**To: Design. Subject: kick-off, 5-inch long-range FPV quadcopter**

Our dealers keep asking for a small quadcopter that a pilot flies from its live picture, far out and back, instead of racing. We'll build 2,000 a year. It is a middle-priced product: dealers won't carry a luxury, but pilots pay for repairability.

What it must do:
- Fly for 20 minutes on a six-cell battery of up to 200 g (22.2 V, 25.2 V full, XT60 plug), carrying a stripped action camera of 30 g, 9.4 mm thick.
- Lift 9.4 N per rotor at full throttle, to climb out of trouble.
- Weigh 218.5 g without battery and action camera; the range budget rests on this.
- Measure no more than 340 mm from side to side over the turning propellers, to suit a pilot's backpack.
- Keep propellers out of the middle 80° of the pilot's forward picture.
- Let the pilot tilt the flight camera from level to 30° up, and the action camera from upright to 60° back.
- Report its position in flight, and be findable in long grass even if the battery has been thrown off.

It flies in dry weather up to 40 °C, from dusty ground.

It must accept what dealers already stock: circuit boards on 20 × 20 mm holes, motors on four M2 screws on a 12 mm circle, 19 mm flight cameras, and 5.8 GHz antennas with SMA plugs. The control radio is 2.4 GHz.

Crashes are normal. A pilot must be able to change a broken arm at the field with hand tools and no soldering iron. Keep the number of different spares low.

We are a small machining, moulding and electronics shop. We don't work carbon-fibre sheet, and we can't print flexible plastics. Don't assume either.

---

**What the flight asks for**

I start from a flying mass of about 473 g: an estimated 243 g of aircraft, 200 g of battery and 30 g of camera. Hovering takes 4.64 N, or 1.16 N a rotor. Full throttle gives 4 × 9.4 = 37.6 N, so everything on board then feels 37.6 / 0.473 = 79 m/s². That loads the battery deck with 16 N. The limbs see 9.4 N at their tips.

**Where the rotors stand**

A 129.4 mm propeller suits the five-inch class. The picture sets the front width. With the front motors 178 mm apart, the discs leave about 96° free in plan at the lens's worst tilt. If they stood at the rear pair's 146 mm, only 67° would be free, which fails the 80° target. The rear pair stays narrower because that shortens the longest limb from 115 to 107 mm.

The rows are 134 mm apart, which leaves 5.5 mm between front and rear blade tips on each side. Overall width is 178 + 129.4 = 307 mm.

**An arm that comes off at the field**

A one-piece frame would be stiff, but one broken limb would mean stripping every motor and board. Four separate arms would put two joints between neighbouring tips. With the play described below, those could take about 1.3 mm of the 5.5 mm gap.

I choose two V-shaped arms, each carrying the front and rear motor of one side. The tight gap then lies within one piece. Turned over, the same arm serves the other side, so there is one spare to stock.

Each root is clamped between a bottom and a middle plate by one hollow M8 × 0.75 bolt in a 9.96 mm sleeve. The sleeve is 6.5 mm long in a 7 mm stack, so it clamps before it bottoms. A 2.5 mm dowel, 12.5 mm from the bolt, sets the angle. The clearances add up to ±0.115 mm, or about half a degree.

**Limbs without carbon**

Carbon sheet is ruled out, so the arms are 4 mm aluminium 7075-T6, milled and anodised. The limb is 6.5 mm wide, with 2.5 mm slots under the motor wires to save weight. At the first slot of the rear limb, 9.4 N × 78 mm / 10.7 mm³ gives 69 MPa against about 500. I estimate that full thrust lifts a rear motor 1.5 mm. Phenolic laminate is lighter, but with a seventh of the stiffness or less it would let the motor rise 10 mm or more.

The two clamping plates are 1.5 mm of the same alloy. The side braces are outside the thrust path, and the top plate carries little more than the battery's 16 N, spread over six posts. Both are therefore phenolic, at about half the alloy's density. Each brace joins the motors of one side and closes the V into a triangle against sideways knocks.

**Motors that turn the propellers directly**

Each motor has a 20 mm stator, 4 mm high, inside a ring of 14 magnets with a 0.2 mm gap. At 1800 rpm a volt it gives 5.3 mN m an ampere. I estimate that the propeller needs 0.08 N m at 30,000 rpm, or 15 A. The motor is good for 0.053 N m steadily and 0.09 N m at its 17 A peak, so full thrust is for bursts.

Voltage is tight too. Back voltage is 30,000 / 1800 = 16.7 V. A winding that loses 34 W at 10 A has 0.34 ohm, so 15 A drops another 5.1 V. That makes 21.8 V of the nominal 22.2, and a sagging battery won't reach full thrust.

Two 3 × 7 × 3 mm ball bearings carry a hardened shaft, and a clip below them takes the lift. Bases, bells, shafts and flux rings are turned. The 80 laminations in each aircraft are stamped. At 4,000 propellers of each hand a year, polycarbonate mouldings repay two moulds.

**Things that must look level at speed**

The aircraft flies fast with its nose down by roughly 30°, so what must face the horizon or the sky leans back. The flight camera sits in a 19.3 mm bay and tilts from 0 to 35°. The satellite module leans 31°, so it faces straight up in fast flight. The video antenna rises at 43.5° and stands closer to upright then.

The action camera's cradle hinges on interlocking lugs above the nose, from upright to 76° back. Tilted right back, the camera's middle lies about 22 mm behind the hinge, so full thrust turns it with 0.03 × 79 × 0.022 = 0.05 N m. I expect about 0.2 N m of friction from the M5 screw.

**Prints that cannot stretch**

Nose, cradle, buzzer holder and both tail mounts have awkward angles and need only 2,000 of each a year, so they are printed in PA12, with no moulds. PA12 has little give. Crush ribs therefore grip the standoffs, and a foam liner, squeezed by a third, grips the action camera. The standoffs seat on the plates and bushes take the tail screws, so no standoff screw clamps a print.

**Boards, heat and wires**

Speed controller and flight controller are stacked at the front, with the video transmitter behind, all on 20 × 20 mm holes and silicone dampers. The metal middle plate doubles as a heat spreader. Two pads under the speed controller, each 4 × 14 mm and 1.85 mm thick as fitted, have 2.8 K/W together. An estimated 2.2 W from the transistors costs 6 K there. A third pad serves the transmitter.

Two 16 AWG leads bring in the battery, with a 35 V capacitor at the board. Three wires run along each limb under tape. The bought buzzer has its own cell and sounds without the battery. The receiver sits under the top plate, about 13 mm above the transmitter's board.

**Building it and mending it**

Assembly starts with the board screws in the middle plate, then arms, bottom plate and arm bolts. Standoffs, buzzer, motors and braces follow, then the boards, nose, tail mounts and top plate. The receiver's aerial and its lead are clipped in next. Cradle, antenna and propellers come last.

To change an arm, the pilot cuts the tape and takes out that side's eight motor screws, both arm bolts and the two front screws of the bottom plate. The plate drops and the arm follows. The motors stay on their wires.

**Check against the brief**

- Width up to 340 mm: met, 307 mm.
- Clear picture of 80°: met, about 96°.
- Flight camera tilt of 30°: met, 35°.
- Action camera tilt of 60°: to be tested with the battery on. The hinge allows 76°, but a tall battery that reaches forward under the cradle would stop it sooner.
- Boards, motors, flight camera, antenna, battery plug and control radio: met, at the given interfaces.
- Carrying the 200 g battery and the 9.4 mm action camera: to be tested. The battery's strap is left to the pilot.
- Few different spares: met for the frame, where one arm and one brace serve both sides. Propellers still come in two hands.
- Arm change without soldering: met. Spare arms are sold with their dowel pressed in. The other arm comes loose meanwhile.
- Position and finding: position is met, by the satellite module. Finding isn't shown: the buzzer needs no battery, but its 4 mm sound hole faces the ground that the aircraft lands on. The hole must be moved to the holder's side or raised on feet, then tried in long grass.
- Mass of 218.5 g: **missed**. I estimate 243 g with the receiver, chiefly because of the alloy arms and plates. The 24.5 g too many have no cheap cure. Would you buy the arms and the bottom plate in, ready cut from carbon? They weigh about 44 g in alloy and 43% less in carbon, which saves 19 g; the middle plate must stay metal for the boards' heat, so lighter bought units must find the other 5.5 g.
- Twenty minutes: to be tested. Hover should draw about 60 W, so 20 Wh is needed.
- 9.4 N a rotor: to be tested, in bursts and on a fresh battery only. A part-used one misses it, and a faster winding would only overload the plug: 4 × 15 A × 21.8 V / 20 V = 65 A. Is a fresh battery enough for you?
- 40 °C and dust: to be tested. The motors are open, and only the bearings have shields.
- Middle price: not costed.

Some weak spots stay open. The aircraft lands on the buzzer holder, its lowest part, which must get feet to take the knocks. PA12 will crack in crashes that a flexible plastic would survive: will you stock the five prints as spares? There is no fuse or switch, and only pulling the plug isolates the battery: must we add a fuse? Uncapped, four motors at peak would draw 68 A through a 60 A plug and could overheat it, so the flight controller caps the total at 60 A. My estimate for full thrust, 4 × 15 A, leaves nothing to spare, so thrust must be tested with the cap set. The receiver aerial's lead passes about 8 mm from a rear propeller, and a cut lead would end control in the air. A clip on the side of the satellite mount is there to keep it off the blades, but its 1 mm mouth is only 0.1 mm narrower than the 1.1 mm lead, less than a print can vary. Out of the clip, a lead of about 47 mm could touch them, so one longer than 46 mm must not be fitted. Even that has only about 1 mm to spare, so a tie must secure the lead in the clip before release; it isn't in the model yet.

Weight, thrust, spare prints and the fuse wait for your answers. Until then, the model that follows keeps its arms and bottom plate in alloy.

design.py (build123d, millimetres) builds the pieces and their assembly, and ends with product, the parts list, where each made piece names the folder of its shop programs. Its other words: bodies: what moves as one, the first standing still; joins: how the copies of a body hold; joints: a tree, each at 0 in the pose drawn; holds_by: the pair that keeps a setting, or hand, or load; cables: drawn only; order: each copy with the way it comes from, and how far; show: about six seconds of the product at work; yearly: how many are made in a year; spec: the ratings, loads, sizes and flows of such a product; drives: what moves each axis; tools: tool points with their payload; balances: it walks, flies, swims or balances. Part 1 of 2:

FILE: design.py
"""Five-inch long-range FPV quadcopter. The nose points to -y, the aircraft's left side to +x."""
from functools import cache
from math import atan2, cos, degrees, dist, hypot, radians, sin, sqrt

from build123d import *


# ---- Layout
FRONT_MOTOR = (89, -67)
REAR_MOTOR = (73, 67)
STACK_Y = -25.5  # middle of the front boards, and line of the arm bolts
VIDEO_Y = 15  # middle of the video board
BOARD_PITCH = 20  # 20 x 20 board standard
BOLT = (20, STACK_Y)
FRONT_POST, MID_POST, REAR_POST = (10, -47), (9.5, -5.5), (8, 36)
M2, M2_CORE, M2_CLEAR, M2_PITCH, NUT_AF, NUT_T = 2, 1.6, 2.2, 0.4, 4, 1.6

# ---- Frame pieces
ARM_Z, ARM_T, PLATE_T, BRACE_T = 9.5, 4, 1.5, 3
POST_D, SHORT_POST, POST_PLAIN = 3.5, 20, 3
LONG_POST = SHORT_POST + PLATE_T + ARM_T  # from plate to plate
POST_THREAD, POST_DRILL = 6, 7.6
ARM_TOP = ARM_Z + ARM_T
DECK_Z = ARM_TOP + PLATE_T
ROOF_Z = DECK_Z + SHORT_POST
ROOF_TOP = ROOF_Z + PLATE_T
ARM_W, BRACE_W, BRACE_EYE, BRACE_NECK = 6.5, 4.6, 2.6, 13
FLARE_AT, CROTCH, CROTCH_R = 24, 7.6, 7
ROOT_W, ROOT_GAP = 14, 0.3
DOWEL, DOWEL_D, DOWEL_L = (7.5, STACK_Y), 2.5, 8  # ISO 2338; with the bolt it sets each arm square
DOWEL_SEAT, DOWEL_HOLE = 2.48, 2.55  # reamed tight in the arm; a slip fit in the plates
LIMB_SLOT_W, LIMB_SLOT_ENDS, LIMB_RIB, LIMB_SLOTS = 2.5, (27, 14), 3, (2, 3)
MOTOR_PAD = [(-14, ARM_W / 2, 10), (-6, 7.6, 2.6), (0, 6.7, 6), (5.4, 8, 2.6), (16.8, 1.4, 1.2)]  # along the limb, across, radius
TIP_WINDOW = [(8, -3.5, 1.1), (15.2, 0, 1.1), (8, 3.5, 1.1)]
MOTOR_PCD = 12  # 4 x M2 on a 12 mm circle
CLIP_RELIEF = 7.5  # 0.6 round the largest clip
BOLT_HOLE, KEY_HOLE, WINDOW_R = 10.05, 5, 1.1
EAR = [(28.6, STACK_Y - 7.6, 7.2), (28.6, STACK_Y + 7.6, 7.2)]
BOTTOM_EDGE = [(12.6, -79.5, 12), (13.6, -35, 8), *EAR, (13.8, -16.6, 1.5), (13, -11.4, 3)]
BOTTOM_WINDOWS = [[(1.6, -74, 1.5), (8, -71, 2), (8, -59, 2), (1.6, -59, 1.5)]]
MIDDLE_EDGE = [(12.9, -38.4, 2.8), (12.9, -34, 1.2), *EAR, (14, -14.5, 9), (11.8, 0.5, 8), (13.3, 5, 6), (11.8, 9.5, 8), (11.8, 20.5, 8), (13.3, 25, 6), (11, 30, 8), (11, 39, 3)]
MIDDLE_WINDOWS = [(5, -2, 7.5), (4.5, -32, -19)]  # half width, from, to
TOP_EDGE = [(3, -43.6, 3), (6.8, -46.5, 1.5), (6.8, -50.2, 2), (13.2, -50.2, 3.1), (13.2, -44, 6), (12.4, -40, 8), (12.4, 24, 30), (10.8, 33, 8), (10.8, 38.8, 2.7), (5.2, 38.8, 2.7), (5.2, 33, 2)]
TOP_TRIANGLES = [(6.8, -40.4, -29.6), (6.8, -8.3, -20.4), (6.8, -3.6, 5), (6.4, 20.4, 12.2)]  # half base, base, apex
TOP_SIDE_TRIANGLES = [(-25, 10.5), (8.5, 8)]  # middle, half base
SIDE_BASE_X, SIDE_APEX_X = 8, 2.7
TAIL_WINDOW = [(6, 24.8, 1.1), (6, 31.6, 1.1), (2.5, 29.4, 3)]

# ---- Battery pad
PAD_T, STUD_H, STUD_PITCH, STUD_FOOT, STUD_TOP = 1.5, 0.4, 2.3, 1.1, 0.6
PAD_EDGE = [(7.6, -43.6, 0.6), (11.6, -43.6, 1), (11.6, -8.2, 0.6), (7, -8.2, 2.2), (7, -2.8, 2.2), (11.6, -2.8, 0.6), (11.6, 24, 30), (10.2, 33, 1)]
PAD_R = 0.5

# ---- Arm bolt: a bicycle chainring bolt, M8 x 0.75
SLEEVE_D, SLEEVE_L, SLEEVE_FLANGE, FLANGE_T, SLEEVE_SLOT = 9.96, 6.5, 13, 1.4, 2
BOLT_THREAD, BOLT_PITCH, BOLT_L, BOLT_HEAD, BOLT_HEAD_T, BOLT_KEY = 8, 0.75, 8, 12.6, 1.5, 5
BOLT_RELIEF_D, BOLT_RELIEF_W = 7, 1.5

# ---- Motor 2004, heights from the arm
FOOT_T, FOOT_R, BASE_R = 2.6, 2.2, 5.4
SHOULDER_D, TUBE_D = 9.8, 8.96
STATOR_D, STATOR_BORE, STATOR_Z, LAMINATIONS, LAMINATION_T = 20, 9, 4.4, 20, 0.2
KEY_AT, KEYWAY_D, KEY_D = 4.9, 1.5, 1.46  # a round nib in each lamination's bore, and its groove in the base
STATOR_TOP = STATOR_Z + LAMINATIONS * LAMINATION_T
TEETH, TOOTH_W, YOKE_R, TIP_R, SLOT_MOUTH = 12, 1.8, 5.7, 9.25, 1.2
COAT_T, COAT_FROM, COAT_TO = 0.1, 5.1, 9.5
COIL_FROM, COIL_TO, COIL_STEPS, COIL_BUILD = 6, 8.9, 4, (0.55, 1.15)
BEARING_D, BEARING_BORE, BEARING_W, INNER_RING_D, BEARING_STOP_D = 7, 3, 3, 4.3, 6  # 683ZZ
SEAT_D = 7.02  # the outer rings are set in retaining compound
RACE_D, RACE_W = 6, 1.2
LOWER_BEARING_Z, UPPER_BEARING_Z = 0.4, STATOR_TOP - BEARING_W
SHIM_T, END_PLAY = 0.5, 0.1
RING_D, RING_BORE, RING_Z, RING_H, RING_EDGE_R = 24.6, 23, 3.5, 7, 0.4
MAGNET_SEAT = 22.4  # the ring's bore below the bell: its wall is thicker where it carries the magnets' flux
MAGNETS, MAGNET_ARC, MAGNET_H, AIR_GAP, BOND = 14, 20, 5, 0.2, 0.02
COMB_D, COMB_H, COMB_PLAY = MAGNET_SEAT - 0.3, 0.6, 0.25  # teeth under the bell's rim space the magnets; degrees at each side
BELL_Z = STATOR_TOP + SHIM_T
BELL_TOP, BELL_RIM_TOP, BELL_CEILING, BELL_HUB_D, BELL_SEAT_D, BELL_RIM_R = 12.2, 10.7, 10, 8.6, 9.6, 10.6
SPOKE_PAIRS, SPOKE_W, SPOKE_GAP, SPOKE_ROOT_R, SPOKE_FILLET = 4, 0.9, 2.8, 5, 0.8
BELL_PRESS, SHAFT_PRESS = 0.07, 0.02
SHAFT_D, SHAFT_SEAT_D, PILOT_D, PILOT_L = 2.99, 2, 1.5, 4.5
CLIP_GROOVE, CLIP_T, CLIP_D, SHAFT_TAIL = 2.3, 0.6, 6, 1  # DIN 6799
CLIP_TOP = LOWER_BEARING_Z - SHIM_T - END_PLAY
SHAFT_END = CLIP_TOP - CLIP_T - 0.05 - SHAFT_TAIL

# ---- Propeller 5125, 1.5 mm T-mount
HUB_D, HUB_H, HUB_EDGE_R, HUB_SCREWS, HUB_HOLE, BLADES = 13, 7.1, 0.5, 5, 2.2, 3
HUB_BORE, HUB_MOUTH = PILOT_D, 2.2  # a push fit on the pilot; drill and countersink take the sprue's scar away
HUB_DRAFT = 0.07  # a side, over the hub's height
TRAILING_EDGE = 0.3
BLADE = [  # radius; leading edge across and up; trailing edge across and up; thickness, which the outer half keeps for the mould to fill
    (4, 3.6, 5, -2.7, 3.4, 2.6), (9, 4.4, 5.9, -3.6, 2.6, 2.4), (14, 5.2, 6.8, -4.8, 1.9, 1.9), (19, 5.9, 7.2, -5.4, 2.2, 1.55),
    (25, 6.5, 7.5, -4.9, 3.1, 1.4), (32, 7, 7.5, -3.6, 4.1, 1.3), (40, 7, 7.3, -2.3, 4.9, 1.2), (48, 6.6, 7, -1.2, 5.3, 1.2),
    (55, 5.7, 6.6, -0.5, 5.5, 1.1), (60, 4.7, 6.3, -0.2, 5.5, 1.1), (63, 3.8, 6.1, 0, 5.5, 1), (64.7, 2.4, 5.9, 0.1, 5.5, 0.9)]
AEROFOIL = [(0, 0), (0.15, 0.55), (0.3, 0.86), (0.55, 1), (0.75, 0.92), (0.9, 0.64), (1, 0)]  # root of the share of the chord, thickness: the nose is round
CAMBER, ROOT_BLEND = 0.04, 0.5

# ---- Nose
CHIN, FACE_LEAN = (-86, 14.2), 30
FACE_L, FACE_W, LENS_L, LENS_W, FACE_DEPTH, FACE_FLARE = 35.5, 22, 30, 18, 3.6, 0.42
BAY_W, SHELL_W, CHEEK_W, RAIL_W = 19.3, 21.6, 24, 25.6  # 19 mm micro camera
NOSE_ROOF, NOSE_TOP, NOSE_BACK = 35.3, 36.7, -50.6
POST_SLEEVE_D, POST_BORE, LOW_SLEEVE_TOP, HIGH_SLEEVE_Z, RAIL_TOP = 6.4, 3.8, 15.2, 29.7, 12.2
RIB_R, RIB_GRIP, RIB_LEAD = 0.5, 0.04, 0.8  # crush ribs grip the standoffs and the hinge nut
CHEEK = [(-77.5, ARM_Z, 0), (-83.5, 17, 0), (-66.2, 37, 1.8), (-60, 34.2, 5), (FRONT_POST[1], 34.2, 0), (FRONT_POST[1], ARM_Z, 0)]
REAR_OPENING = [(-40, LOW_SLEEVE_TOP, 0), (-51, LOW_SLEEVE_TOP, 0.6), (-56.5, 21, 1), (-56.5, HIGH_SLEEVE_Z, 0.6), (-40, HIGH_SLEEVE_Z, 0)]
CHEEK_WINDOW = [(-78.6, 15.2, 0.6), (-74.4, 19.8, 0.6), (-68, 15.2, 0.6), (-70.5, 12.6, 0.6), (-76, 12.6, 0.6)]
BROW = (-69.2, -65.6, NOSE_ROOF, 36.4)  # roof and lugs run solid into the back of the lens guard
CHIN_HEEL, HEEL_H = -76.5, 1.5  # the chin keeps its wall back to a square heel on the bottom plate
CAMERA_AT, CAMERA_TILT, MOST_TILT, BARREL_D, BARREL_END = (-63.8, 25.3), 32, 35, 13.6, 12.4
CAMERA_STOP = (-56.7, 34.2)  # the camera's back edge meets the roof here
SPARE_HOLE, ARC_SLOT_R, ARC_SLOT, CAMERA_SCREW_SEAT = (-60.8, 24.4), 6, (248, 46), 10.6
HINGE_AT, CRADLE_TILT = (-57.5, 43.5), 39
LUG_R, LUG_T, LUG_PLAY, LUG_OUT, HINGE_HOLE = 7.3, 3, 0.1, 9.1, 5.3  # action-camera finger mount, M5
CONE_D, CONE_T, CONE_X, HINGE_HEAD, HINGE_SCREW, HINGE_L = 12.6, 3.2, 10.7, 9.6, 5, 22
HINGE_NUT_AF, HINGE_NUT_H, HINGE_NUT_SEAT, HINGE_PITCH = 8, 5, -6.2, 0.8  # DIN 985 M5

# ---- Cradle, upright, from its hinge: x across, y to the rear, z up
CRADLE_X, CRADLE_Y, CRADLE_Z, CRADLE_WALL = (-9.7, 8.7), (-19.9, -7.4), (5.5, 46.7), 1.2
LINER, LINER_T, LINER_SUNK, LINER_RAMP = (-8.4, 1.6, 8.5, 28.5), 1.5, 0.3, 0.6
CRADLE_MOUTH = 0.4
CRADLE_LUG_R, NECK_FRONT, NECK_TOP = 6.5, -13, 16
NECK_THROAT = (-8.3, 1)  # the neck meets the lens guard when the cradle is upright
LENS_CUT = [(8.7, 19), (-2.2, 37.7), (1.2, 45.5)]
LIP_FOOT, LIP_H, LIP_W = [(8.7, 7), (-8, 37), (-4.5, 45.5)], 2.4, 1
BACK_CUT, BACK_WINDOW, CRADLE_TOP_X = (3.7, 15.5, 43.5), (-4, 1.3, 30.5, 39.5), 6.6

# ---- Tail
TAIL_SLEEVE_D, TAIL_SPLIT = 5.6, 24.6
GPS_AT, GPS_TILT, GPS_W, GPS_H, PATCH_H = (43.2, 23.6), 31, 18.5, 7.1, 4  # front top edge of the module
ELECTRODE_W, ELECTRODE_T, ELECTRODE_CORNER = 12.4, 0.1, 1.2
TRAY_WALL, TRAY_RIM, TRAY_FLOOR, FIT = 1.3, 3, 1, 0.15
BAND_W, BAND_T, BAND_X = 1.6, 0.8, -4.3
BAND_HEAD, BAND_WAY_W, LEAD_WAY_W = (2.8, 3, 2.6), BAND_W + 0.4, 4.6
SMA_AT, ANTENNA_RISE, SMA_HOLE, SMA_THREAD, SMA_AF, SMA_PLATE = (36.4, 32.4), 43.5, 6.6, 6.35, 8, 4.4  # SMA, 1/4-36, with 11 mm of thread
SMA_NUT_T, SMA_L, PLUG_FROM, PLUG_TO = 1.8, 9, 4.4, 12
SMA_BOSS, SMA_BOSS_D, SPANNER_D = 2.4, 9, 12  # the nut stands clear of the sleeves, and the socket's hexagon lies in a pocket
SMA_SEAT, SMA_TAIL = SMA_BOSS - SMA_PLATE, 7.6
ANTENNA = [(3.2, 12), (3.2, 21), (2.6, 23), (2.6, 28), (2.1, 28.5), (2.1, 137), (3.5, 137), (3.5, 141), (6.9, 141, 2.6), (6.9, 154.5, 1.6)]  # radius, length, rounding
BUZZER_Y, BUZZER_L, BUZZER_W, BUZZER_CELL_H, BUZZER_H = 12.5, 22, 12, 5.8, 12
HOLDER_WALL, HOLDER_EAR, HOLDER_STEP_Y, SOUND_HOLE = 1, 3, 21.4, 4
BUSH_D, BUSH_FLANGE, BUSH_FLANGE_T = 3.2, 4.4, 0.5  # the tail screws clamp these, and not the print
AERIAL_AT, AERIAL_L, AERIAL_D, AERIAL_HUB = (-18, 44, 3.4), 32, 2.4, (5, 4)  # the receiver's T aerial, 10 clear of the plates; its hub's length and diameter
JAW_W, JAW_T, JAW_MOUTH, JAW_L, OUTRIGGER_TIP = 2, 0.9, 1.8, 4.6, 2  # its two clips, on an outrigger of the buzzer holder
LEAD_CLIP, LEAD_RISE, LEAD_BORE, LEAD_MOUTH, LEAD_JAW_L = (-12.4, 37.6, 18.6), 50, 1.5, 1, 3  # on the satellite mount; it keeps the aerial's lead off the propeller

# ---- Boards
BOARD_T, DAMPER_HOLE, DAMPER_D = 1.6, 3, 5.6
DAMPER_FOOT_D, DAMPER_FOOT_H = 5, 1.1  # clears the parts beside it
ESC_SIZE, ESC_LIFT = (29, 35), 2.8
FC_SIZE, FC_LIFT, FC_CAP = (27, 29), 3.2, 1.4
VIDEO_SIZE, VIDEO_LIFT, VIDEO_CAP, VIDEO_CORNER = (27, 29), 2.6, 1, 3.6
ESC_Z = DECK_Z + ESC_LIFT
FC_Z = ESC_Z + BOARD_T + 2 * FC_LIFT
VIDEO_Z = DECK_Z + VIDEO_LIFT
FC_TOP, VIDEO_TOP = FC_Z + BOARD_T, VIDEO_Z + BOARD_T
PHASE_X, PHASE_Y = 13.2, (1.9, 5.75, 14.8)  # motor pads, from the middle of the board
TRANSISTOR_H = 0.95  # of the speed controller's bridges
BRIDGE_PAD_X, BRIDGE_PAD = 10.8, (4, 14, ESC_LIFT - TRANSISTOR_H)  # 2.5 thick when free; under each side's low-side transistors, it takes their heat to the middle plate
BATTERY_PAD, BATTERY_HOLE = (4.9, -15), 2.2
CAP_D, CAP_L, CAP_LEADS, CAP_LEAD_D, CAP_PAD_Y = 8, 12, 3.5, 0.6, -16.2
ESC_SOCKET_Y, FC_SOCKET_Y, SOCKET_MOUTH, SOCKET_MIDDLE = 14.4, 11.4, 2.6, 1.1  # JST SH, seven poles
LAND, LAND_PITCH, LAND_INSET = (1.2, 1.6), 1.7, 1.3  # pads for signal wires
COAX_AT, COAX_SOCKET, COAX_BORE = (3.2, 12), (3.6, 5), 2.4  # MMCX socket on the video board: across, along
SNAP_RING_D, SNAP_RING_W, SNAP_RING_Y = 3, 0.6, 1.2  # the plug's split ring and its groove
PIGTAIL_END = (-4, 5.1, COAX_SOCKET[0] / 2)  # where the lead leaves its plug, from the socket
CAN_AT, CAN_SIZE, CAN_T = (0, 3.4), (13.6, 20.6, 1.75), 0.2  # shield under the video board
GAP_PAD = (12, 18, VIDEO_LIFT - CAN_SIZE[2])  # 1 thick when free; it takes the heat from the shield to the middle plate
RECEIVER, RECEIVER_AT = (11, 17, 3), (-2, 13)  # under the top plate, away from the transmitter's heat

# ---- Wiring
WIRE_D, LEAD_D, SIGNAL_D, COAX_D = 1.6, 3.2, 0.8, 1.1
TAPE_W, TAPE_T, FRONT_TAPES, REAR_TAPES = 14, 0.4, (32,), (35, 78)  # middles, from the arm bolt
FRONT_LEAVING = [(0.3, 10, 2.1, 17), (1.2, 10, 0, 17), (3.6, 10, -2.1, 17)]  # a motor wire's sway at the board's edge; its bend along and across the arm, and up
REAR_LEAVING = [(0.4, 10, -2, 16.1), (0.7, 11.7, 1.3, 15.9), (-2.6, 13.6, 3.3, 16)]
HARNESS_BEND = 2.8
LOOM_FROM, LOOM_TO = 11, 19  # sleeve on the motor leads, from the motor's axis
XT60_AT, XT60_TURN, XT60_SIZE, XT60_PINS = (-2.6, -16.6, 55.4), (-66, 0, 10), (15.6, 8.1, 16), 7.2  # XT60
GRIP_AT, GRIP_SIZE, GRIP_RIBS = 3.6, (8.5, 0.8, 5), 5
SHRINK_D, SHRINK_L = 4.2, 18

UP = (Align.CENTER, Align.CENTER, Align.MIN)
DOWN = (Align.CENTER, Align.CENTER, Align.MAX)
FRONT_ANGLE, REAR_ANGLE = (degrees(atan2(y - BOLT[1], x - BOLT[0])) for x, y in (FRONT_MOTOR, REAR_MOTOR))


def step(origin, angle, along, across=0):
    """The point so far along and across a direction."""
    a = radians(angle)
    return origin[0] + along * cos(a) - across * sin(a), origin[1] + along * sin(a) + across * cos(a)


def both_sides(points):
    return [*points, *((-x, *rest) for x, *rest in reversed(points))]


def square(y):
    return [(i * BOARD_PITCH / 2, y + j * BOARD_PITCH / 2) for j in (-1, 1) for i in (1, -1)]


def outline(corners, plane=Plane.XY):
    """A closed outline through corners (x, y) or (x, y, radius)."""
    with BuildSketch(plane) as sketch:
        Polygon(*[c[:2] for c in corners], align=None)
        for x, y, r in (c for c in corners if len(c) > 2 and c[2]):
            fillet(sketch.vertices().sort_by_distance((x, y, 0))[0], r)
    return sketch.sketch


def oblong(x0, x1, y0, y1, r=0):
    return [(x0, y0, r), (x1, y0, r), (x1, y1, r), (x0, y1, r)]


def half_section(points):
    """(radius, height) points, to be revolved about z."""
    return outline(points, Plane.XZ)


def motor_holes(motor, angle):
    return [step(motor, angle + 45 + 90 * k, MOTOR_PCD / 2) for k in range(4)]


def land_row(first, angle, count):
    return [step(first, angle, k * LAND_PITCH) for k in range(count)]


FC_EDGE = [size / 2 - LAND_INSET for size in FC_SIZE]
FC_LANDS = {"camera": land_row((-LAND_PITCH, -FC_EDGE[1]), 0, 3), "video": land_row((3.5 * LAND_PITCH, FC_EDGE[1]), 180, 4), "buzzer": land_row((-3.5 * LAND_PITCH, FC_EDGE[1]), 0, 3),
            "satellite": land_row((FC_EDGE[0], LAND_PITCH / 2), 90, 4), "radio": land_row((FC_EDGE[0], -3.5 * LAND_PITCH), 90, 4)}
VIDEO_LANDS = land_row((3.5 * LAND_PITCH, LAND_INSET - VIDEO_SIZE[1] / 2), 180, 4)
FRONT_HOLES, REAR_HOLES = motor_holes(FRONT_MOTOR, FRONT_ANGLE), motor_holes(REAR_MOTOR, REAR_ANGLE)
BRACE_HOLES = [FRONT_HOLES[0], REAR_HOLES[3], REAR_HOLES[2], FRONT_HOLES[1]]
ARM_ONLY_HOLES = [*FRONT_HOLES[2:], *REAR_HOLES[:2]]


# ---------------------------------------------------------------- Frame
def make_arm():
    """One V for the front and the rear motor of a side; turned over, it serves the other side."""
    def limb(motor, angle):
        edge = [(*step(motor, angle, s, -t), r) for s, t, r in MOTOR_PAD] + [(*step(motor, angle, s, t), r) for s, t, r in reversed(MOTOR_PAD)]
        return [(*step(BOLT, angle, FLARE_AT, -ARM_W / 2), 20), *edge, (*step(BOLT, angle, FLARE_AT, ARM_W / 2), 20)]

    front, rear = STACK_Y - ROOT_W / 2, STACK_Y + ROOT_W / 2
    crotch = (*step(BOLT, (FRONT_ANGLE + REAR_ANGLE) / 2, CROTCH), CROTCH_R)
    with BuildPart() as arm:
        extrude(outline([(ROOT_GAP / 2, front, 1), (13, front, 4), (BOLT[0] + 2, front - 1.5, 8), *limb(FRONT_MOTOR, FRONT_ANGLE), crotch,
                         *limb(REAR_MOTOR, REAR_ANGLE), (BOLT[0] - 1, rear + 2.5, 8), (13, rear, 4), (ROOT_GAP / 2, rear, 1)]), ARM_T)
        for motor, angle, count in zip((FRONT_MOTOR, REAR_MOTOR), (FRONT_ANGLE, REAR_ANGLE), LIMB_SLOTS):
            extrude(outline([(*step(motor, angle, s, t), r) for s, t, r in TIP_WINDOW]), ARM_T, mode=Mode.SUBTRACT)
            pitch = (dist(BOLT, motor) - sum(LIMB_SLOT_ENDS) + LIMB_RIB) / count
            with BuildSketch():
                with Locations(*[step(BOLT, angle, LIMB_SLOT_ENDS[0] + (k + 0.5) * pitch - LIMB_RIB / 2) for k in range(count)]):
                    SlotOverall(pitch - LIMB_RIB, LIMB_SLOT_W, rotation=angle)
            extrude(amount=ARM_T, mode=Mode.SUBTRACT)
        with Locations(BOLT):
            Hole(BOLT_HOLE / 2)
        with Locations(DOWEL):
            Hole(DOWEL_SEAT / 2)
        with Locations(FRONT_MOTOR, REAR_MOTOR):
            Hole(CLIP_RELIEF / 2)
        with Locations(*FRONT_HOLES, *REAR_HOLES):
            Hole(M2_CLEAR / 2)
    return arm.part


def make_side_brace():
    """A strip that forks at each end to take two motor screws."""
    front, rear = (((a[0] + b[0]) / 2, (a[1] + b[1]) / 2) for a, b in (FRONT_HOLES[:2], REAR_HOLES[2:]))
    angle = degrees(atan2(rear[1] - front[1], rear[0] - front[0]))

    def fork(end, way, facing):
        reach = MOTOR_PCD / 2 * sqrt(0.5) + BRACE_EYE
        eyes = [(BRACE_EYE, reach, 2.5), (-BRACE_EYE, reach, 2.5), (-BRACE_EYE, -reach, 2.5), (BRACE_EYE, -reach, 2.5)]
        return [(*step(end, way, BRACE_NECK, BRACE_W / 2), 20), *((*step(end, facing, s, t), r) for s, t, r in eyes), (*step(end, way, BRACE_NECK, -BRACE_W / 2), 20)]

    with BuildPart() as brace:
        extrude(outline(fork(front, angle, FRONT_ANGLE + 90) + fork(rear, angle + 180, REAR_ANGLE - 90)), BRACE_T)
        with Locations(*BRACE_HOLES):
            Hole(M2_CLEAR / 2)
    return brace.part


def make_bottom_plate():
    with BuildPart() as plate:
        extrude(outline(both_sides(BOTTOM_EDGE)), PLATE_T)
        for window in BOTTOM_WINDOWS:
            for side in (1, -1):
                extrude(outline([(side * x, y, r) for x, y, r in window]), PLATE_T, mode=Mode.SUBTRACT)
        with Locations(*both_sides([BOLT])):
            Hole(BOLT_HOLE / 2)
        with Locations(*both_sides([DOWEL])):
            Hole(DOWEL_HOLE / 2)
        with Locations(*square(STACK_Y)):  # a key reaches the board screws through these
            Hole(KEY_HOLE / 2)
        with Locations(*both_sides([FRONT_POST])):
            Hole(M2_CLEAR / 2)
    return plate.part


def make_middle_plate():
    with BuildPart() as plate:
        extrude(outline(both_sides(MIDDLE_EDGE)), PLATE_T)
        for half, y0, y1 in MIDDLE_WINDOWS:
            extrude(outline(oblong(-half, half, y0, y1, 2)), PLATE_T, mode=Mode.SUBTRACT)
        with Locations(*both_sides([BOLT])):
            Hole(BOLT_HOLE / 2)
        with Locations(*both_sides([DOWEL])):
            Hole(DOWEL_HOLE / 2)
        with Locations(*square(STACK_Y), *square(VIDEO_Y), *both_sides([MID_POST, REAR_POST])):
            Hole(M2_CLEAR / 2)
    return plate.part


def top_windows(r):
    """The windows that the top plate and its pad share."""
    ends = [[(-half, base, r), (half, base, r), (0, apex, r)] for half, base, apex in TOP_TRIANGLES]
    sides = [[(side * SIDE_BASE_X, y - half, r), (side * SIDE_BASE_X, y + half, r), (side * SIDE_APEX_X, y, r)] for y, half in TOP_SIDE_TRIANGLES for side in (1, -1)]
    return [*ends, *sides, both_sides(TAIL_WINDOW)]


def make_top_plate():
    with BuildPart() as plate:
        extrude(outline(both_sides(TOP_EDGE)), PLATE_T)
        for window in top_windows(WINDOW_R):
            extrude(outline(window), PLATE_T, mode=Mode.SUBTRACT)
        with Locations(*both_sides([FRONT_POST, MID_POST, REAR_POST])):
            Hole(M2_CLEAR / 2)
    return plate.part


def make_battery_pad():
    with BuildPart() as pad:
        extrude(outline([(0, TOP_TRIANGLES[0][2], PAD_R), *both_sides(PAD_EDGE)]), PAD_T)
        for window in top_windows(PAD_R * 1.6)[1:]:
            extrude(outline(window), PAD_T, mode=Mode.SUBTRACT)
        top = pad.faces().sort_by(Axis.Z)[-1]
        rim = [tuple(p)[:2] for edge in top.edges() for p in edge.positions([k / 60 for k in range(61)])]
        grid = [(i * STUD_PITCH / 2, j * STUD_PITCH / 2) for i in range(-10, 11) for j in range(-38, 30) if (i + j) % 2 == 0]
        whole = [p for p in grid if min(dist(p, q) for q in rim) > STUD_FOOT / 2 + 0.15 and top.is_inside((*p, PAD_T))]
        with Locations(*[(*p, PAD_T) for p in whole]):
            Cone(STUD_FOOT / 2, STUD_TOP / 2, STUD_H, align=UP)
    return pad.part


def make_bolt_sleeve():
    """Its flange bears at z = 0."""
    r, flange, bore = SLEEVE_D / 2, SLEEVE_FLANGE / 2, BOLT_THREAD / 2
    with BuildPart() as sleeve:
        revolve(half_section([(bore, -FLANGE_T), (flange, -FLANGE_T), (flange, 0), (r, 0), (r, SLEEVE_L - 0.3), (r - 0.3, SLEEVE_L), (bore, SLEEVE_L)]), Axis.Z)
        with Locations((0, 0, -FLANGE_T)):  # slot for the chainring spanner
            Box(SLEEVE_FLANGE + 1, SLEEVE_SLOT, FLANGE_T / 2, align=UP, mode=Mode.SUBTRACT)
    return sleeve.part


def make_bolt_screw():
    r, head, relief = BOLT_THREAD / 2, BOLT_HEAD / 2, BOLT_RELIEF_D / 2
    with BuildPart() as screw:
        revolve(half_section([(0, -BOLT_L), (r - 0.5, -BOLT_L), (r, 0.5 - BOLT_L), (r, -BOLT_RELIEF_W), (relief, -BOLT_RELIEF_W), (relief, 0), (head, 0),
                              (head, BOLT_HEAD_T - 0.7), (head - 1.2, BOLT_HEAD_T), (0, BOLT_HEAD_T)]), Axis.Z)
        with BuildSketch():
            RegularPolygon(BOLT_KEY / 2, 6, major_radius=False)
        extrude(amount=BOLT_L, both=True, mode=Mode.SUBTRACT)
    return screw.part


def make_dowel():
    r = DOWEL_D / 2
    with BuildPart() as dowel:
        revolve(half_section([(0, 0), (r - 0.25, 0), (r, 0.25), (r, DOWEL_L - 0.25), (r - 0.25, DOWEL_L), (0, DOWEL_L)]), Axis.Z)
    return dowel.part


def make_ear_bush():
    """Its flange bears at z = 0."""
    r, flange, bore = BUSH_D / 2, BUSH_FLANGE / 2, M2_CLEAR / 2
    with BuildPart() as bush:
        revolve(half_section([(bore, -BUSH_FLANGE_T), (flange, -BUSH_FLANGE_T), (flange, 0), (r, 0), (r, HOLDER_EAR - 0.1), (r - 0.1, HOLDER_EAR), (bore, HOLDER_EAR)]), Axis.Z)
    return bush.part


def standoff(length):
    r, core = M2 / 2, M2_CORE / 2
    hole = [(0, POST_DRILL + 0.5), (core, POST_DRILL), (core, POST_THREAD), (r, POST_THREAD), (r, 0), (POST_D / 2 - 0.2, 0), (POST_D / 2, 0.2)]
    with BuildPart() as post:
        revolve(half_section(hole + [(x, length - z) for x, z in reversed(hole)]), Axis.Z)
    return post.part


def make_short_standoff():
    return standoff(SHORT_POST)


def make_long_standoff():
    return standoff(LONG_POST)


# ---------------------------------------------------------------- Motor
def make_motor_base():
    seat, stop, tube = SEAT_D / 2, BEARING_STOP_D / 2, TUBE_D / 2
    low = LOWER_BEARING_Z + BEARING_W
    with BuildPart() as base:
        with BuildSketch() as foot:
            Circle(BASE_R)
            for angle in (45, 135):
                SlotCenterToCenter(MOTOR_PCD, 2 * FOOT_R, rotation=angle)
            fillet([v for v in foot.vertices() if abs(hypot(v.X, v.Y) - BASE_R) < 0.01], 1.6)
        extrude(amount=FOOT_T)
        revolve(half_section([(0, FOOT_T), (SHOULDER_D / 2, FOOT_T), (SHOULDER_D / 2, STATOR_Z), (tube, STATOR_Z), (tube, STATOR_TOP - 0.3), (tube - 0.3, STATOR_TOP), (0, STATOR_TOP)]), Axis.Z)
        revolve(half_section([(0, 0), (seat + 0.3, 0), (seat, 0.3), (seat, low), (stop, low), (stop, UPPER_BEARING_Z), (seat, UPPER_BEARING_Z), (seat, STATOR_TOP - 0.3),
                              (seat + 0.3, STATOR_TOP), (0, STATOR_TOP)]), Axis.Z, mode=Mode.SUBTRACT)
        with Locations(*motor_holes((0, 0), 0)):
            Hole(M2 / 2)
        with Locations((KEY_AT, 0, STATOR_Z)):
            Cylinder(KEYWAY_D / 2, STATOR_TOP - STATOR_Z, align=UP, mode=Mode.SUBTRACT)
    return base.part


def stator_slot():
    """The corners of the slot that lies on +x."""
    half = 180 / TEETH
    side = [(*step((0, 0), half, YOKE_R, -TOOTH_W / 2), 0.3), (*step((0, 0), half, TIP_R - 0.1, -TOOTH_W / 2), 0.3), (TIP_R + 0.1, SLOT_MOUTH / 2, 0), (STATOR_D / 2 + 0.5, SLOT_MOUTH / 2, 0)]
    return side + [(x, -y, r) for x, y, r in reversed(side)]


def make_lamination():
    with BuildPart() as lamination:
        with BuildSketch():
            Circle(STATOR_D / 2)
            Circle(STATOR_BORE / 2, mode=Mode.SUBTRACT)
            with Locations((KEY_AT, 0)):
                Circle(KEY_D / 2)
            with PolarLocations(0, TEETH):
                add(outline(stator_slot()), mode=Mode.SUBTRACT)
        extrude(amount=LAMINATION_T)
    return lamination.part


def make_stator_coat():
    """Epoxy on the stack's teeth, which keeps their edges from cutting the wire's enamel."""
    stack, iron = STATOR_TOP - STATOR_Z, make_lamination().faces().sort_by(Axis.Z)[0]
    with BuildPart() as coat:
        with BuildSketch(Plane.XY.offset(STATOR_Z - COAT_T)):
            Circle(COAT_TO)
            Circle(COAT_FROM, mode=Mode.SUBTRACT)
            with PolarLocations(0, TEETH):
                add(offset(outline(stator_slot()), -COAT_T, mode=Mode.PRIVATE), mode=Mode.SUBTRACT)
        extrude(amount=stack + 2 * COAT_T)
        extrude(Pos(Z=STATOR_Z) * iron, stack, dir=(0, 0, 1), mode=Mode.SUBTRACT)
    return coat.part


def make_winding():
    # Twelve coils of enamelled wire and the ring of their connections, drawn as one solid
    stack, width = STATOR_TOP - STATOR_Z, (COIL_TO - COIL_FROM) / COIL_STEPS
    with BuildPart() as coil:
        for k in range(COIL_STEPS):
            build = COIL_BUILD[0] + (COIL_BUILD[1] - COIL_BUILD[0]) * k / (COIL_STEPS - 1)
            with BuildSketch(Plane.YZ.offset(COIL_FROM + k * width)):
                with Locations((0, STATOR_Z + stack / 2)):
                    RectangleRounded(TOOTH_W + 2 * build, stack + 2 * build, build + 0.3)
                    Rectangle(TOOTH_W + 2 * (COAT_T + BOND), stack + 2 * (COAT_T + BOND), mode=Mode.SUBTRACT)
            extrude(amount=width)
    with BuildPart() as winding:
        with PolarLocations(0, TEETH, start_angle=180 / TEETH):
            add(coil.part)
        revolve(half_section(oblong(COIL_FROM + 1, COIL_FROM + 2, STATOR_Z - 1.4, STATOR_Z - 0.6)), Axis.Z)
    return winding.part


def make_flux_ring():
    """The bell is pressed down to the step in its bore."""
    r, bore, seat, top = RING_D / 2, RING_BORE / 2, MAGNET_SEAT / 2, RING_Z + RING_H
    with BuildPart() as ring:
        revolve(half_section([(seat, RING_Z), (r, RING_Z), (r, top, RING_EDGE_R), (bore + 0.2, top), (bore, top - 0.2), (bore, BELL_Z), (seat, BELL_Z)]), Axis.Z)
    return ring.part


def make_magnet():
    with BuildPart() as magnet:
        revolve(half_section(oblong(STATOR_D / 2 + AIR_GAP, MAGNET_SEAT / 2 - BOND, BELL_Z - MAGNET_H, BELL_Z)), Axis.Z, MAGNET_ARC)
    return magnet.part


def bell_windows():
    with BuildSketch() as windows:
        Circle(BELL_RIM_R - 0.1)
        Circle(SPOKE_ROOT_R, mode=Mode.SUBTRACT)
        with PolarLocations(0, SPOKE_PAIRS // 2, start_angle=45, angular_range=180):
            with GridLocations(0, SPOKE_GAP + SPOKE_W, 1, 2):
                Rectangle(RING_D, SPOKE_W, mode=Mode.SUBTRACT)
        fillet(windows.vertices(), SPOKE_FILLET)
    return windows.sketch


def make_bell():
    rim, bore = (RING_BORE + BELL_PRESS) / 2, SHAFT_SEAT_D / 2
    with BuildPart() as bell:
        revolve(half_section([(bore, BELL_Z), (BELL_HUB_D / 2, BELL_Z), (BELL_HUB_D / 2, BELL_CEILING), (BELL_RIM_R, BELL_CEILING), (BELL_RIM_R, BELL_Z), (rim - 0.2, BELL_Z), (rim, BELL_Z + 0.2),
                              (rim, BELL_RIM_TOP), (BELL_SEAT_D / 2, BELL_TOP), (bore, BELL_TOP)]), Axis.Z)
        tooth = revolve(half_section(oblong(BELL_RIM_R, COMB_D / 2, BELL_Z - COMB_H, BELL_Z)), Axis.Z, 360 / MAGNETS - MAGNET_ARC - 2 * COMB_PLAY, mode=Mode.PRIVATE)
        with PolarLocations(0, MAGNETS, start_angle=MAGNET_ARC + COMB_PLAY):
            add(tooth)
        extrude(bell_windows(), BELL_TOP, mode=Mode.SUBTRACT)
        with GridLocations(HUB_SCREWS, 0, 2, 1):
            Cylinder(M2 / 2, BELL_TOP, align=UP, mode=Mode.SUBTRACT)
    return bell.part


def make_shaft():
    r, seat, pilot, groove = SHAFT_D / 2, (SHAFT_SEAT_D + SHAFT_PRESS) / 2, PILOT_D / 2, CLIP_GROOVE / 2
    top, low = BELL_TOP + PILOT_L, SHAFT_END + SHAFT_TAIL
    with BuildPart() as shaft:
        revolve(half_section([(0, SHAFT_END), (r - 0.3, SHAFT_END), (r, SHAFT_END + 0.3), (r, low), (groove, low), (groove, CLIP_TOP), (r, CLIP_TOP), (r, BELL_Z), (seat, BELL_Z),
                              (seat, BELL_TOP - 0.5), (pilot, BELL_TOP - 0.1), (pilot, top - 0.2), (pilot - 0.2, top), (0, top)]), Axis.Z)
    return shaft.part


def make_outer_ring():
    r, bore = BEARING_D / 2, INNER_RING_D / 2 + 0.1
    with BuildPart() as ring:
        revolve(half_section([(bore, 0), (r, 0, 0.15), (r, BEARING_W, 0.15), (bore, BEARING_W)]), Axis.Z)
        revolve(half_section(oblong(0, RACE_D / 2 + 0.02, (BEARING_W - RACE_W) / 2 - 0.02, (BEARING_W + RACE_W) / 2 + 0.02)), Axis.Z, mode=Mode.SUBTRACT)
    return ring.part


def make_inner_ring():
    # Its row of balls is drawn as a band
    with BuildPart() as ring:
        Cylinder(INNER_RING_D / 2, BEARING_W, align=UP)
        with Locations((0, 0, BEARING_W / 2)):
            Cylinder(RACE_D / 2, RACE_W)
        Hole(BEARING_BORE / 2)
    return ring.part


def make_thrust_washer():
    with BuildPart() as washer:
        Cylinder(INNER_RING_D / 2, SHIM_T, align=UP)
        Hole(BEARING_BORE / 2 + 0.025)
    return washer.part


def make_shaft_clip():
    with BuildPart() as clip:
        with BuildSketch():
            Circle(CLIP_D / 2)
            Circle(CLIP_GROOVE / 2, mode=Mode.SUBTRACT)
            Rectangle(CLIP_D, CLIP_GROOVE * 0.85, align=(Align.MIN, Align.CENTER), mode=Mode.SUBTRACT)
        extrude(amount=CLIP_T)
    return clip.part


# ---------------------------------------------------------------- Propeller
def blade_point(row, hand, share, rise=0):
    """A point at a share of the chord, so far above the camber line. Hand 1 turns anticlockwise, seen from above."""
    r, y0, z0, y1, z1, _ = row
    return r, hand * (y0 + (y1 - y0) * share), z0 + (z1 - z0) * share + 4 * CAMBER * (y0 - y1) * share * (1 - share) + rise


def blade_section(row, hand):
    """One curve from the trailing edge along the face, round the nose and over the back."""
    places = [(-u, -thick) for u, thick in AEROFOIL[:0:-1]] + AEROFOIL
    points = [blade_point(row, hand, u * u, (thick * (row[-1] - 0.3 * TRAILING_EDGE) + u * abs(u) * TRAILING_EDGE) / 2) for u, thick in places]
    return Face(Wire([Edge.make_spline(points, parameters=[u for u, _ in places]), Edge.make_line(points[-1], points[0])]))


def moulded_propeller(hand):
    with BuildPart() as blade:
        loft([blade_section(row, hand) for row in BLADE])
    with BuildPart() as prop:
        Cone(HUB_D / 2, HUB_D / 2 - HUB_DRAFT, HUB_H, align=UP, rotation=(0, 0, 60))
        fillet(prop.edges().sort_by(Axis.Z)[-1], HUB_EDGE_R)
        with PolarLocations(0, BLADES):
            add(blade.part)
        fillet([e for e in prop.edges() if all(abs(hypot(p.X, p.Y) - HUB_D / 2) < 2 * HUB_DRAFT and 0.1 < p.Z < HUB_H - HUB_EDGE_R - 0.1 for p in e.positions([0, 0.5, 1]))], ROOT_BLEND)
        with PolarLocations(HUB_SCREWS / 2, 4):
            Cone(HUB_HOLE / 2, HUB_HOLE / 2 + HUB_DRAFT, HUB_H, align=UP, mode=Mode.SUBTRACT)
    return prop.part


def propeller(hand):
    with BuildPart() as prop:
        add(moulded_propeller(hand))
        with Locations(Plane.XY.reverse()):
            CounterSinkHole(HUB_BORE / 2, HUB_MOUTH / 2, counter_sink_angle=90)
    return prop.part


def make_anticlockwise_propeller():
    return propeller(1)


def make_clockwise_propeller():
    return propeller(-1)


# ---------------------------------------------------------------- Prints
def across(x):
    """The plane at x, with y and z as its axes."""
    return Plane.YZ.offset(x)


def face_slot(depth, length, width):
    """A slot parallel to the nose's face, so far behind it."""
    middle = step(CHIN, 90 - FACE_LEAN, FACE_L / 2, -depth)
    with BuildSketch(Plane((0, *middle), (1, 0, 0), (0, *step((0, 0), 180 - FACE_LEAN, 1)))) as slot:
        SlotOverall(length, width, rotation=90)
    return slot.sketch


def flare(start, length, width, depth=50):
    """The funnel that widens backward from the nose's face."""
    with BuildPart() as funnel:
        loft([face_slot(start, length, width), face_slot(start + depth, length + 2 * depth * FACE_FLARE, width + 2 * depth * FACE_FLARE)])
    return funnel.part

def ribbed_bore(z0, z1):
    """The hole for a standoff: six crush ribs, which run out toward both mouths."""
    r, crest = POST_BORE / 2, POST_D / 2 - RIB_GRIP
    with BuildPart() as bore:
        with BuildSketch(Plane.XY.offset(z0)):
            Circle(r)
            with PolarLocations(r, 6):
                Rectangle(r, 2 * RIB_R, mode=Mode.SUBTRACT)
            Circle(crest)
        extrude(amount=z1 - z0)
        for z, way in ((z0, 1), (z1, -1)):
            revolve(half_section([(0, z), (r + 0.1, z), (crest - 0.1, z + way * RIB_LEAD), (0, z + way * RIB_LEAD)]), Axis.Z)
    return bore.part


def make_nose():
    post_y, (hinge_y, hinge_z) = FRONT_POST[1], HINGE_AT
    gap = (LUG_T / 2, 1.5 * LUG_T + 2 * LUG_PLAY)
    with BuildPart() as bay:
        heel = (CHIN_HEEL, ARM_Z + HEEL_H)
        floor = [step(heel, 180 - FACE_LEAN, 20), heel, (CHIN_HEEL, 0), (-40, 0)]
        extrude(outline([*floor, (-40, CAMERA_STOP[1]), CAMERA_STOP, (CAMERA_STOP[0] - 2, NOSE_ROOF), (-95, NOSE_ROOF)], across(0)), BAY_W / 2, both=True)
        add(flare(FACE_DEPTH, LENS_L + 1, LENS_W + 1), mode=Mode.INTERSECT)
    with BuildPart() as nose:
        shell = [(-77.5, ARM_Z), step(CHIN, -FACE_LEAN, 1), step(CHIN, 90 - FACE_LEAN, 25, -1), (NOSE_BACK, NOSE_TOP), (NOSE_BACK, 34.2), (post_y, 34.2), (post_y, ARM_Z)]
        extrude(outline(shell, across(0)), SHELL_W / 2, both=True)
        extrude(outline(CHEEK, across(0)), CHEEK_W / 2, both=True)
        rail = [(-77.5, ARM_Z), (-79.6, RAIL_TOP), (-55.5, RAIL_TOP, 2), (-52, LOW_SLEEVE_TOP, 2), (post_y, LOW_SLEEVE_TOP), (post_y, ARM_Z)]
        extrude(outline(rail, across(0)), RAIL_W / 2, both=True)
        add(flare(0, FACE_L - 0.2, FACE_W - 0.2), mode=Mode.INTERSECT)
        loft([face_slot(0, FACE_L - 1, FACE_W - 1), face_slot(1, FACE_L + 1, FACE_W + 1), face_slot(FACE_DEPTH + 0.6, FACE_L + 1, FACE_W + 1)], ruled=True)  # lens guard
        with BuildSketch(across(0)):  # hinge lugs
            with Locations(HINGE_AT):
                Circle(LUG_R)
            Polygon((BROW[0], NOSE_ROOF), (NOSE_BACK, NOSE_ROOF), (NOSE_BACK, hinge_z), (hinge_y - 6.3, hinge_z + 2), step((BROW[0], NOSE_ROOF), 90 - FACE_LEAN, LUG_R), align=None)
        extrude(amount=LUG_OUT, both=True)
        extrude(outline(oblong(*BROW), across(0)), BAY_W / 2, both=True)
        for side in (1, -1):
            with BuildSketch(across(side * sum(gap) / 2)):
                with Locations(HINGE_AT):
                    Circle(CRADLE_LUG_R + 0.3)
                Polygon((hinge_y - 7.6, hinge_z - 2), (hinge_y - 4, NOSE_TOP + 0.6), (-45, NOSE_TOP + 0.6), (-45, 55), (hinge_y - 7.6, 55), align=None)
            extrude(amount=(gap[1] - gap[0]) / 2, both=True, mode=Mode.SUBTRACT)
        add(bay.part, mode=Mode.SUBTRACT)
        extrude(face_slot(-1, LENS_L, LENS_W), -(FACE_DEPTH + 2), mode=Mode.SUBTRACT)
        with Locations(Location((0, *CAMERA_AT), (90 - MOST_TILT, 0, 0))):  # the lens meets this hollow at full tilt
            Cylinder(BARREL_D / 2 + 0.02, BARREL_END + 0.5, align=UP, mode=Mode.SUBTRACT)
        for window in (REAR_OPENING, CHEEK_WINDOW):
            extrude(outline(window, across(0)), RAIL_W, both=True, mode=Mode.SUBTRACT)
        for z0, z1 in ((ARM_Z, LOW_SLEEVE_TOP), (HIGH_SLEEVE_Z, ROOF_Z)):
            with Locations(*[(x, y, z0) for x, y in both_sides([FRONT_POST])]):  # the plates hold the nose by the ends of these sleeves
                Cylinder(POST_SLEEVE_D / 2, z1 - z0, align=UP)
                add(ribbed_bore(0, z1 - z0), mode=Mode.SUBTRACT)
        with BuildSketch(across(0)):
            with Locations(CAMERA_AT):
                Circle(M2_CLEAR / 2)
            with Locations(SPARE_HOLE):
                Circle(0.8)
            SlotArc(Edge.make_circle(ARC_SLOT_R, Plane(CAMERA_AT), ARC_SLOT[0], sum(ARC_SLOT)), M2_CLEAR)
            with Locations(HINGE_AT):
                Circle(HINGE_HOLE / 2)
        extrude(amount=RAIL_W, both=True, mode=Mode.SUBTRACT)
        for side in (1, -1):
            with BuildSketch(across(side * CAMERA_SCREW_SEAT)):
                with Locations(CAMERA_AT):
                    Circle(2.1)
            extrude(amount=side * 3, mode=Mode.SUBTRACT)
        with BuildSketch(across(CONE_X - CONE_T)):  # seat of the cone washer
            with Locations(HINGE_AT):
                Circle(CONE_D / 2 + FIT)
        extrude(amount=CONE_T, mode=Mode.SUBTRACT)
        with BuildSketch(across(-LUG_OUT)):  # pocket of the hinge nut
            with Locations(HINGE_AT):
                RegularPolygon(HINGE_NUT_AF / 2 + FIT, 6, major_radius=False)
        extrude(amount=LUG_OUT + HINGE_NUT_SEAT, mode=Mode.SUBTRACT)
        with Locations(across(RIB_LEAD - LUG_OUT).location * Pos(*HINGE_AT)):  # its ribs
            with PolarLocations(HINGE_NUT_AF / 2 - RIB_GRIP + RIB_R, 6, start_angle=30):
                Cylinder(RIB_R, LUG_OUT + HINGE_NUT_SEAT - RIB_LEAD, align=UP)
                Cone(RIB_R / 2, RIB_R, RIB_LEAD, align=DOWN)
    return nose.part


def make_cradle():
    """A band round a stripped action camera, cut away for its lens and its plug."""
    (x0, x1), (y0, y1), (z0, z1), wall = CRADLE_X, CRADLE_Y, CRADLE_Z, CRADLE_WALL
    lug_out = 1.5 * LUG_T + LUG_PLAY
    with BuildPart() as cradle:
        with BuildSketch(across(0)):
            Circle(CRADLE_LUG_R)
            Polygon(step((0, 0), 228, CRADLE_LUG_R), step((0, 0), 30, CRADLE_LUG_R), (y1, NECK_TOP + 3), (y1, z0), (NECK_FRONT, z0), NECK_THROAT, align=None)
            Circle(HINGE_HOLE / 2, mode=Mode.SUBTRACT)
        extrude(amount=lug_out, both=True)
        with BuildSketch(across(0)):  # room for the nose's middle lug
            Circle(LUG_R + 0.5)
            Polygon((0, 0), (-12, 3), (-12, -8), (0, -8), align=None)
        extrude(amount=LUG_T / 2 + LUG_PLAY, both=True, mode=Mode.SUBTRACT)
        extrude(outline(oblong(y0, y1, z0, z1, 0.8), across(x0)), x1 - x0)
        loft([outline(LENS_CUT + LIP_FOOT[::-1], Plane.XZ.offset(-y0)),
              outline(LENS_CUT + [(x - LIP_W * (k > 0), z - 2 * (k == 0)) for k, (x, z) in enumerate(LENS_CUT)][::-1], Plane.XZ.offset(LIP_H - y0))], ruled=True)
        extrude(outline(oblong(y0 + wall, y1 - wall, z0 + wall, z1 - wall), across(x0)), x1 - x0, mode=Mode.SUBTRACT)
        extrude(outline([*LENS_CUT, (x1, z1 - wall)], Plane.XZ.offset(-y0 - wall)), wall, mode=Mode.SUBTRACT)
        for cut in (oblong(BACK_CUT[0], x1, *BACK_CUT[1:]), oblong(*BACK_WINDOW)):
            extrude(outline(cut, Plane.XZ.offset(-y1)), wall, mode=Mode.SUBTRACT)
        extrude(outline(oblong(y0, y1, BACK_CUT[2], z1), across(CRADLE_TOP_X)), x1 - CRADLE_TOP_X, mode=Mode.SUBTRACT)
        loft([outline(oblong(y0 + w, y1 - w, z0 + w, z1 - w), across(x)) for x, w in ((x1 - 3 * CRADLE_MOUTH, wall), (x1, wall - CRADLE_MOUTH))], mode=Mode.SUBTRACT)
        extrude(outline(oblong(*LINER), Plane.XZ.offset(wall - y1)), -LINER_SUNK, mode=Mode.SUBTRACT)
        ramp = [(LINER[1], y1 - wall), (LINER[1], y1 - wall - LINER_RAMP), (BACK_CUT[0], y1 - wall)]  # leads the camera onto the liner
        extrude(outline(ramp, Plane.XY.offset(LINER[2])), LINER[3] - LINER[2], dir=(0, 0, 1))
    return cradle.part


def make_cradle_liner():
    with BuildPart() as liner:
        extrude(outline(oblong(*LINER), Plane.XZ.offset(CRADLE_WALL - LINER_SUNK - CRADLE_Y[1])), LINER_T)
    return liner.part


def make_cone_washer():
    """Its flat side lies at z = 0."""
    r, bore, mouth = CONE_D / 2, HINGE_HOLE / 2, HINGE_HEAD / 2
    with BuildPart() as washer:
        revolve(half_section([(bore, 0), (r, 0), (r, CONE_T - 0.6), (r - 0.6, CONE_T), (mouth + 0.1, CONE_T), (bore, CONE_T - 0.1 - mouth + bore)]), Axis.Z)
    return washer.part


GPS_PLANE = Plane((0, *GPS_AT), (1, 0, 0), (0, *step((0, 0), 90 - GPS_TILT, 1)))
SMA_PLANE = Plane((0, *SMA_AT), (1, 0, 0), (0, *step((0, 0), ANTENNA_RISE, 1)))


def make_satellite_mount():
    half, low = GPS_W / 2 + FIT + TRAY_WALL, GPS_H + TRAY_FLOOR
    front = -FIT - TRAY_WALL
    with BuildPart() as mount:
        extrude(outline(oblong(-half, half, front, GPS_W - front, 1), GPS_PLANE.offset(-low)), low - TRAY_RIM)
        web = [(REAR_POST[1], DECK_Z), step(GPS_AT, -GPS_TILT, 3, -low), step(GPS_AT, -GPS_TILT, 3, -TRAY_RIM), (REAR_POST[1], TAIL_SPLIT - 0.6)]
        extrude(outline(web, across(0)), half, both=True)
        r = LEAD_BORE / 2
        with BuildSketch(Plane(LEAD_CLIP, (1, 0, 0), (0, *step((0, 0), 180 - LEAD_RISE, 1)))):  # clip for the aerial's lead, open to the rear
            add(outline(oblong(-r - JAW_T, 0.5 - half - LEAD_CLIP[0], -LEAD_JAW_L, r + JAW_T)))
            Circle(r, mode=Mode.SUBTRACT)
            add(outline(both_sides([(LEAD_MOUTH / 2, JAW_T - LEAD_JAW_L), (LEAD_MOUTH / 2, r), (r + 0.2, r + JAW_T)])), mode=Mode.SUBTRACT)
        extrude(amount=JAW_W / 2, both=True)
        with Locations(*[(x, y, DECK_Z) for x, y in both_sides([REAR_POST])]):
            Cylinder(TAIL_SLEEVE_D / 2, TAIL_SPLIT - DECK_Z, align=UP)
            add(ribbed_bore(0, TAIL_SPLIT - DECK_Z), mode=Mode.SUBTRACT)
        extrude(outline(oblong(-GPS_W / 2 - FIT, GPS_W / 2 + FIT, -FIT, GPS_W + FIT), GPS_PLANE.offset(-GPS_H)), GPS_H, mode=Mode.SUBTRACT)
        extrude(outline(oblong(-LEAD_WAY_W / 2, LEAD_WAY_W / 2, DECK_Z + 1.5, DECK_Z + 4.5), Plane.XZ.offset(-REAR_POST[1])), -6, mode=Mode.SUBTRACT)  # way for the lead
        extrude(outline(oblong(BAND_X - BAND_WAY_W / 2, BAND_X + BAND_WAY_W / 2, front, GPS_W), GPS_PLANE.offset(-low)), -low, mode=Mode.SUBTRACT)  # room for the band under the tray
        extrude(outline(oblong(BAND_X - BAND_WAY_W / 2, BAND_X + BAND_WAY_W / 2, front - BAND_T - 0.4, front + 0.6), GPS_PLANE), -2 * low, mode=Mode.SUBTRACT)  # slot for the band
    return mount.part


def make_antenna_mount():
    x, y = REAR_POST
    with BuildPart() as mount:
        extrude(outline(oblong(-x, x, -7, 6), SMA_PLANE), -SMA_PLATE)
        with Locations((0, 0, ROOF_Z)):
            Box(4 * x, 4 * y, 10, align=UP, mode=Mode.SUBTRACT)
        with Locations(*[(x, y, TAIL_SPLIT) for x, y in both_sides([REAR_POST])]):
            Cylinder(TAIL_SLEEVE_D / 2, ROOF_Z - TAIL_SPLIT, align=UP)
            add(ribbed_bore(0, ROOF_Z - TAIL_SPLIT), mode=Mode.SUBTRACT)
        with Locations(SMA_PLANE):
            Cylinder(SMA_BOSS_D / 2, SMA_BOSS, align=UP)
            Hole(SMA_HOLE / 2)
        with Locations(SMA_PLANE.offset(SMA_BOSS)):  # room for a socket spanner
            Cylinder(SPANNER_D / 2, SMA_L, align=UP, mode=Mode.SUBTRACT)
        with BuildSketch(SMA_PLANE.offset(SMA_SEAT)):
            RegularPolygon(SMA_AF / 2 + 0.1, 6, major_radius=False)
        extrude(amount=-SMA_PLATE, mode=Mode.SUBTRACT)
    return mount.part


def make_buzzer_holder():
    half, top = BUZZER_W / 2 + FIT, ARM_TOP
    y0, y1, ledge = BUZZER_Y - FIT, BUZZER_Y + BUZZER_L + FIT, ARM_TOP - BUZZER_CELL_H
    (x, y, z), r = AERIAL_AT, AERIAL_D / 2
    heel, reach = y - JAW_L, AERIAL_HUB[0] / 2 + FIT + JAW_W
    with BuildPart() as holder:
        outrigger = [(x - reach, heel + JAW_T), (x - reach, heel + JAW_T - OUTRIGGER_TIP), (-half, y1 - half), (0, y1), (-REAR_POST[0], heel + JAW_T)]
        extrude(outline(outrigger, Plane.XY.offset(z - r - JAW_T)), 2 * (r + JAW_T))
        for front, z0, z1 in ((y0 - HOLDER_WALL, ledge - HOLDER_WALL, top), (HOLDER_STEP_Y, 0, ledge - HOLDER_WALL)):
            extrude(outline([(-half - HOLDER_WALL, front, 1), (half + HOLDER_WALL, front, 1), (half + HOLDER_WALL, y1 + HOLDER_WALL, 3), (-half - HOLDER_WALL, y1 + HOLDER_WALL, 3)], Plane.XY.offset(z0)), z1 - z0)
        with BuildSketch(Plane.XY.offset(top)):
            with Locations((0, REAR_POST[1])):
                SlotCenterToCenter(2 * REAR_POST[0], TAIL_SLEEVE_D)
        extrude(amount=-HOLDER_EAR)
        extrude(outline(oblong(-half, half, y0, y1, 2), Plane.XY.offset(ledge)), BUZZER_CELL_H, mode=Mode.SUBTRACT)
        with Locations((0, y0, top)):  # way for the lead
            Box(4, 4 * HOLDER_WALL, 2.5, align=DOWN, mode=Mode.SUBTRACT)
        with Locations((0, y1 - half, top)):
            CounterBoreHole(SOUND_HOLE / 2, half - 0.1, BUZZER_H + FIT)
        with Locations(*at_height([REAR_POST], top - HOLDER_EAR)):
            Hole(BUSH_D / 2 + 0.1)
            Cylinder(BUSH_FLANGE / 2 + 0.1, top, align=DOWN, mode=Mode.SUBTRACT)
        for x0 in (x - reach, x + reach - JAW_W):
            with BuildSketch(across(x0)):
                add(outline(oblong(heel, y + r + JAW_T, z - r - JAW_T, z + r + JAW_T)))
                with Locations((y, z)):
                    Circle(r, mode=Mode.SUBTRACT)
                throat = [(heel + JAW_T, JAW_MOUTH / 2), (y + r, JAW_MOUTH / 2), (y + r + JAW_T, r + 0.2)]
                add(outline([(u, z + v) for u, v in throat] + [(u, z - v) for u, v in throat[::-1]]), mode=Mode.SUBTRACT)
            extrude(amount=JAW_W)
    return holder.part


# ---------------------------------------------------------------- Boards
def board(corners, holes=()):
    with BuildPart() as pcb:
        extrude(outline(corners), BOARD_T)
        with Locations(*square(0)):
            Hole(DAMPER_HOLE / 2)
        for at, d in holes:
            with Locations(*both_sides([at])):
                Hole(d / 2)
    return pcb.part


def make_speed_controller():
    w, l = ESC_SIZE
    return board(oblong(-w / 2, w / 2, -l / 2, l / 2, 1.5), [(BATTERY_PAD, BATTERY_HOLE)])


def make_flight_controller():
    w, l = FC_SIZE
    return board(oblong(-w / 2, w / 2, -l / 2, l / 2, 3))


def make_video_transmitter():
    w, l, c = VIDEO_SIZE[0] / 2, VIDEO_SIZE[1] / 2, VIDEO_CORNER
    return board(both_sides([(w - c, -l), (w, c - l), (w, l - c), (w - c, l)]))


def damper(below, above):
    """A silicone grommet as the nuts squeeze it, by an eighth; the board's underside lies at z = 0."""
    r, foot, neck, bore = DAMPER_D / 2, DAMPER_FOOT_D / 2, DAMPER_HOLE / 2, M2 / 2 + 0.02

    def flange(z, way, height):
        rim = [(foot, DAMPER_FOOT_H), (r, DAMPER_FOOT_H + 0.4), (r, height, 0.4)] if height > 2 else [(foot, height, 0.4)]
        return [(x, z + way * h, *rest) for x, h, *rest in [(neck, 0), (foot, 0), *rim, (bore, height)]]

    with BuildPart() as grommet:
        revolve(half_section(flange(0, -1, below)[::-1] + flange(BOARD_T, 1, above)), Axis.Z)
    return grommet.part


def make_lower_damper():
    return damper(ESC_LIFT - NUT_T, FC_LIFT)


def make_upper_damper():
    return damper(FC_LIFT, FC_CAP)
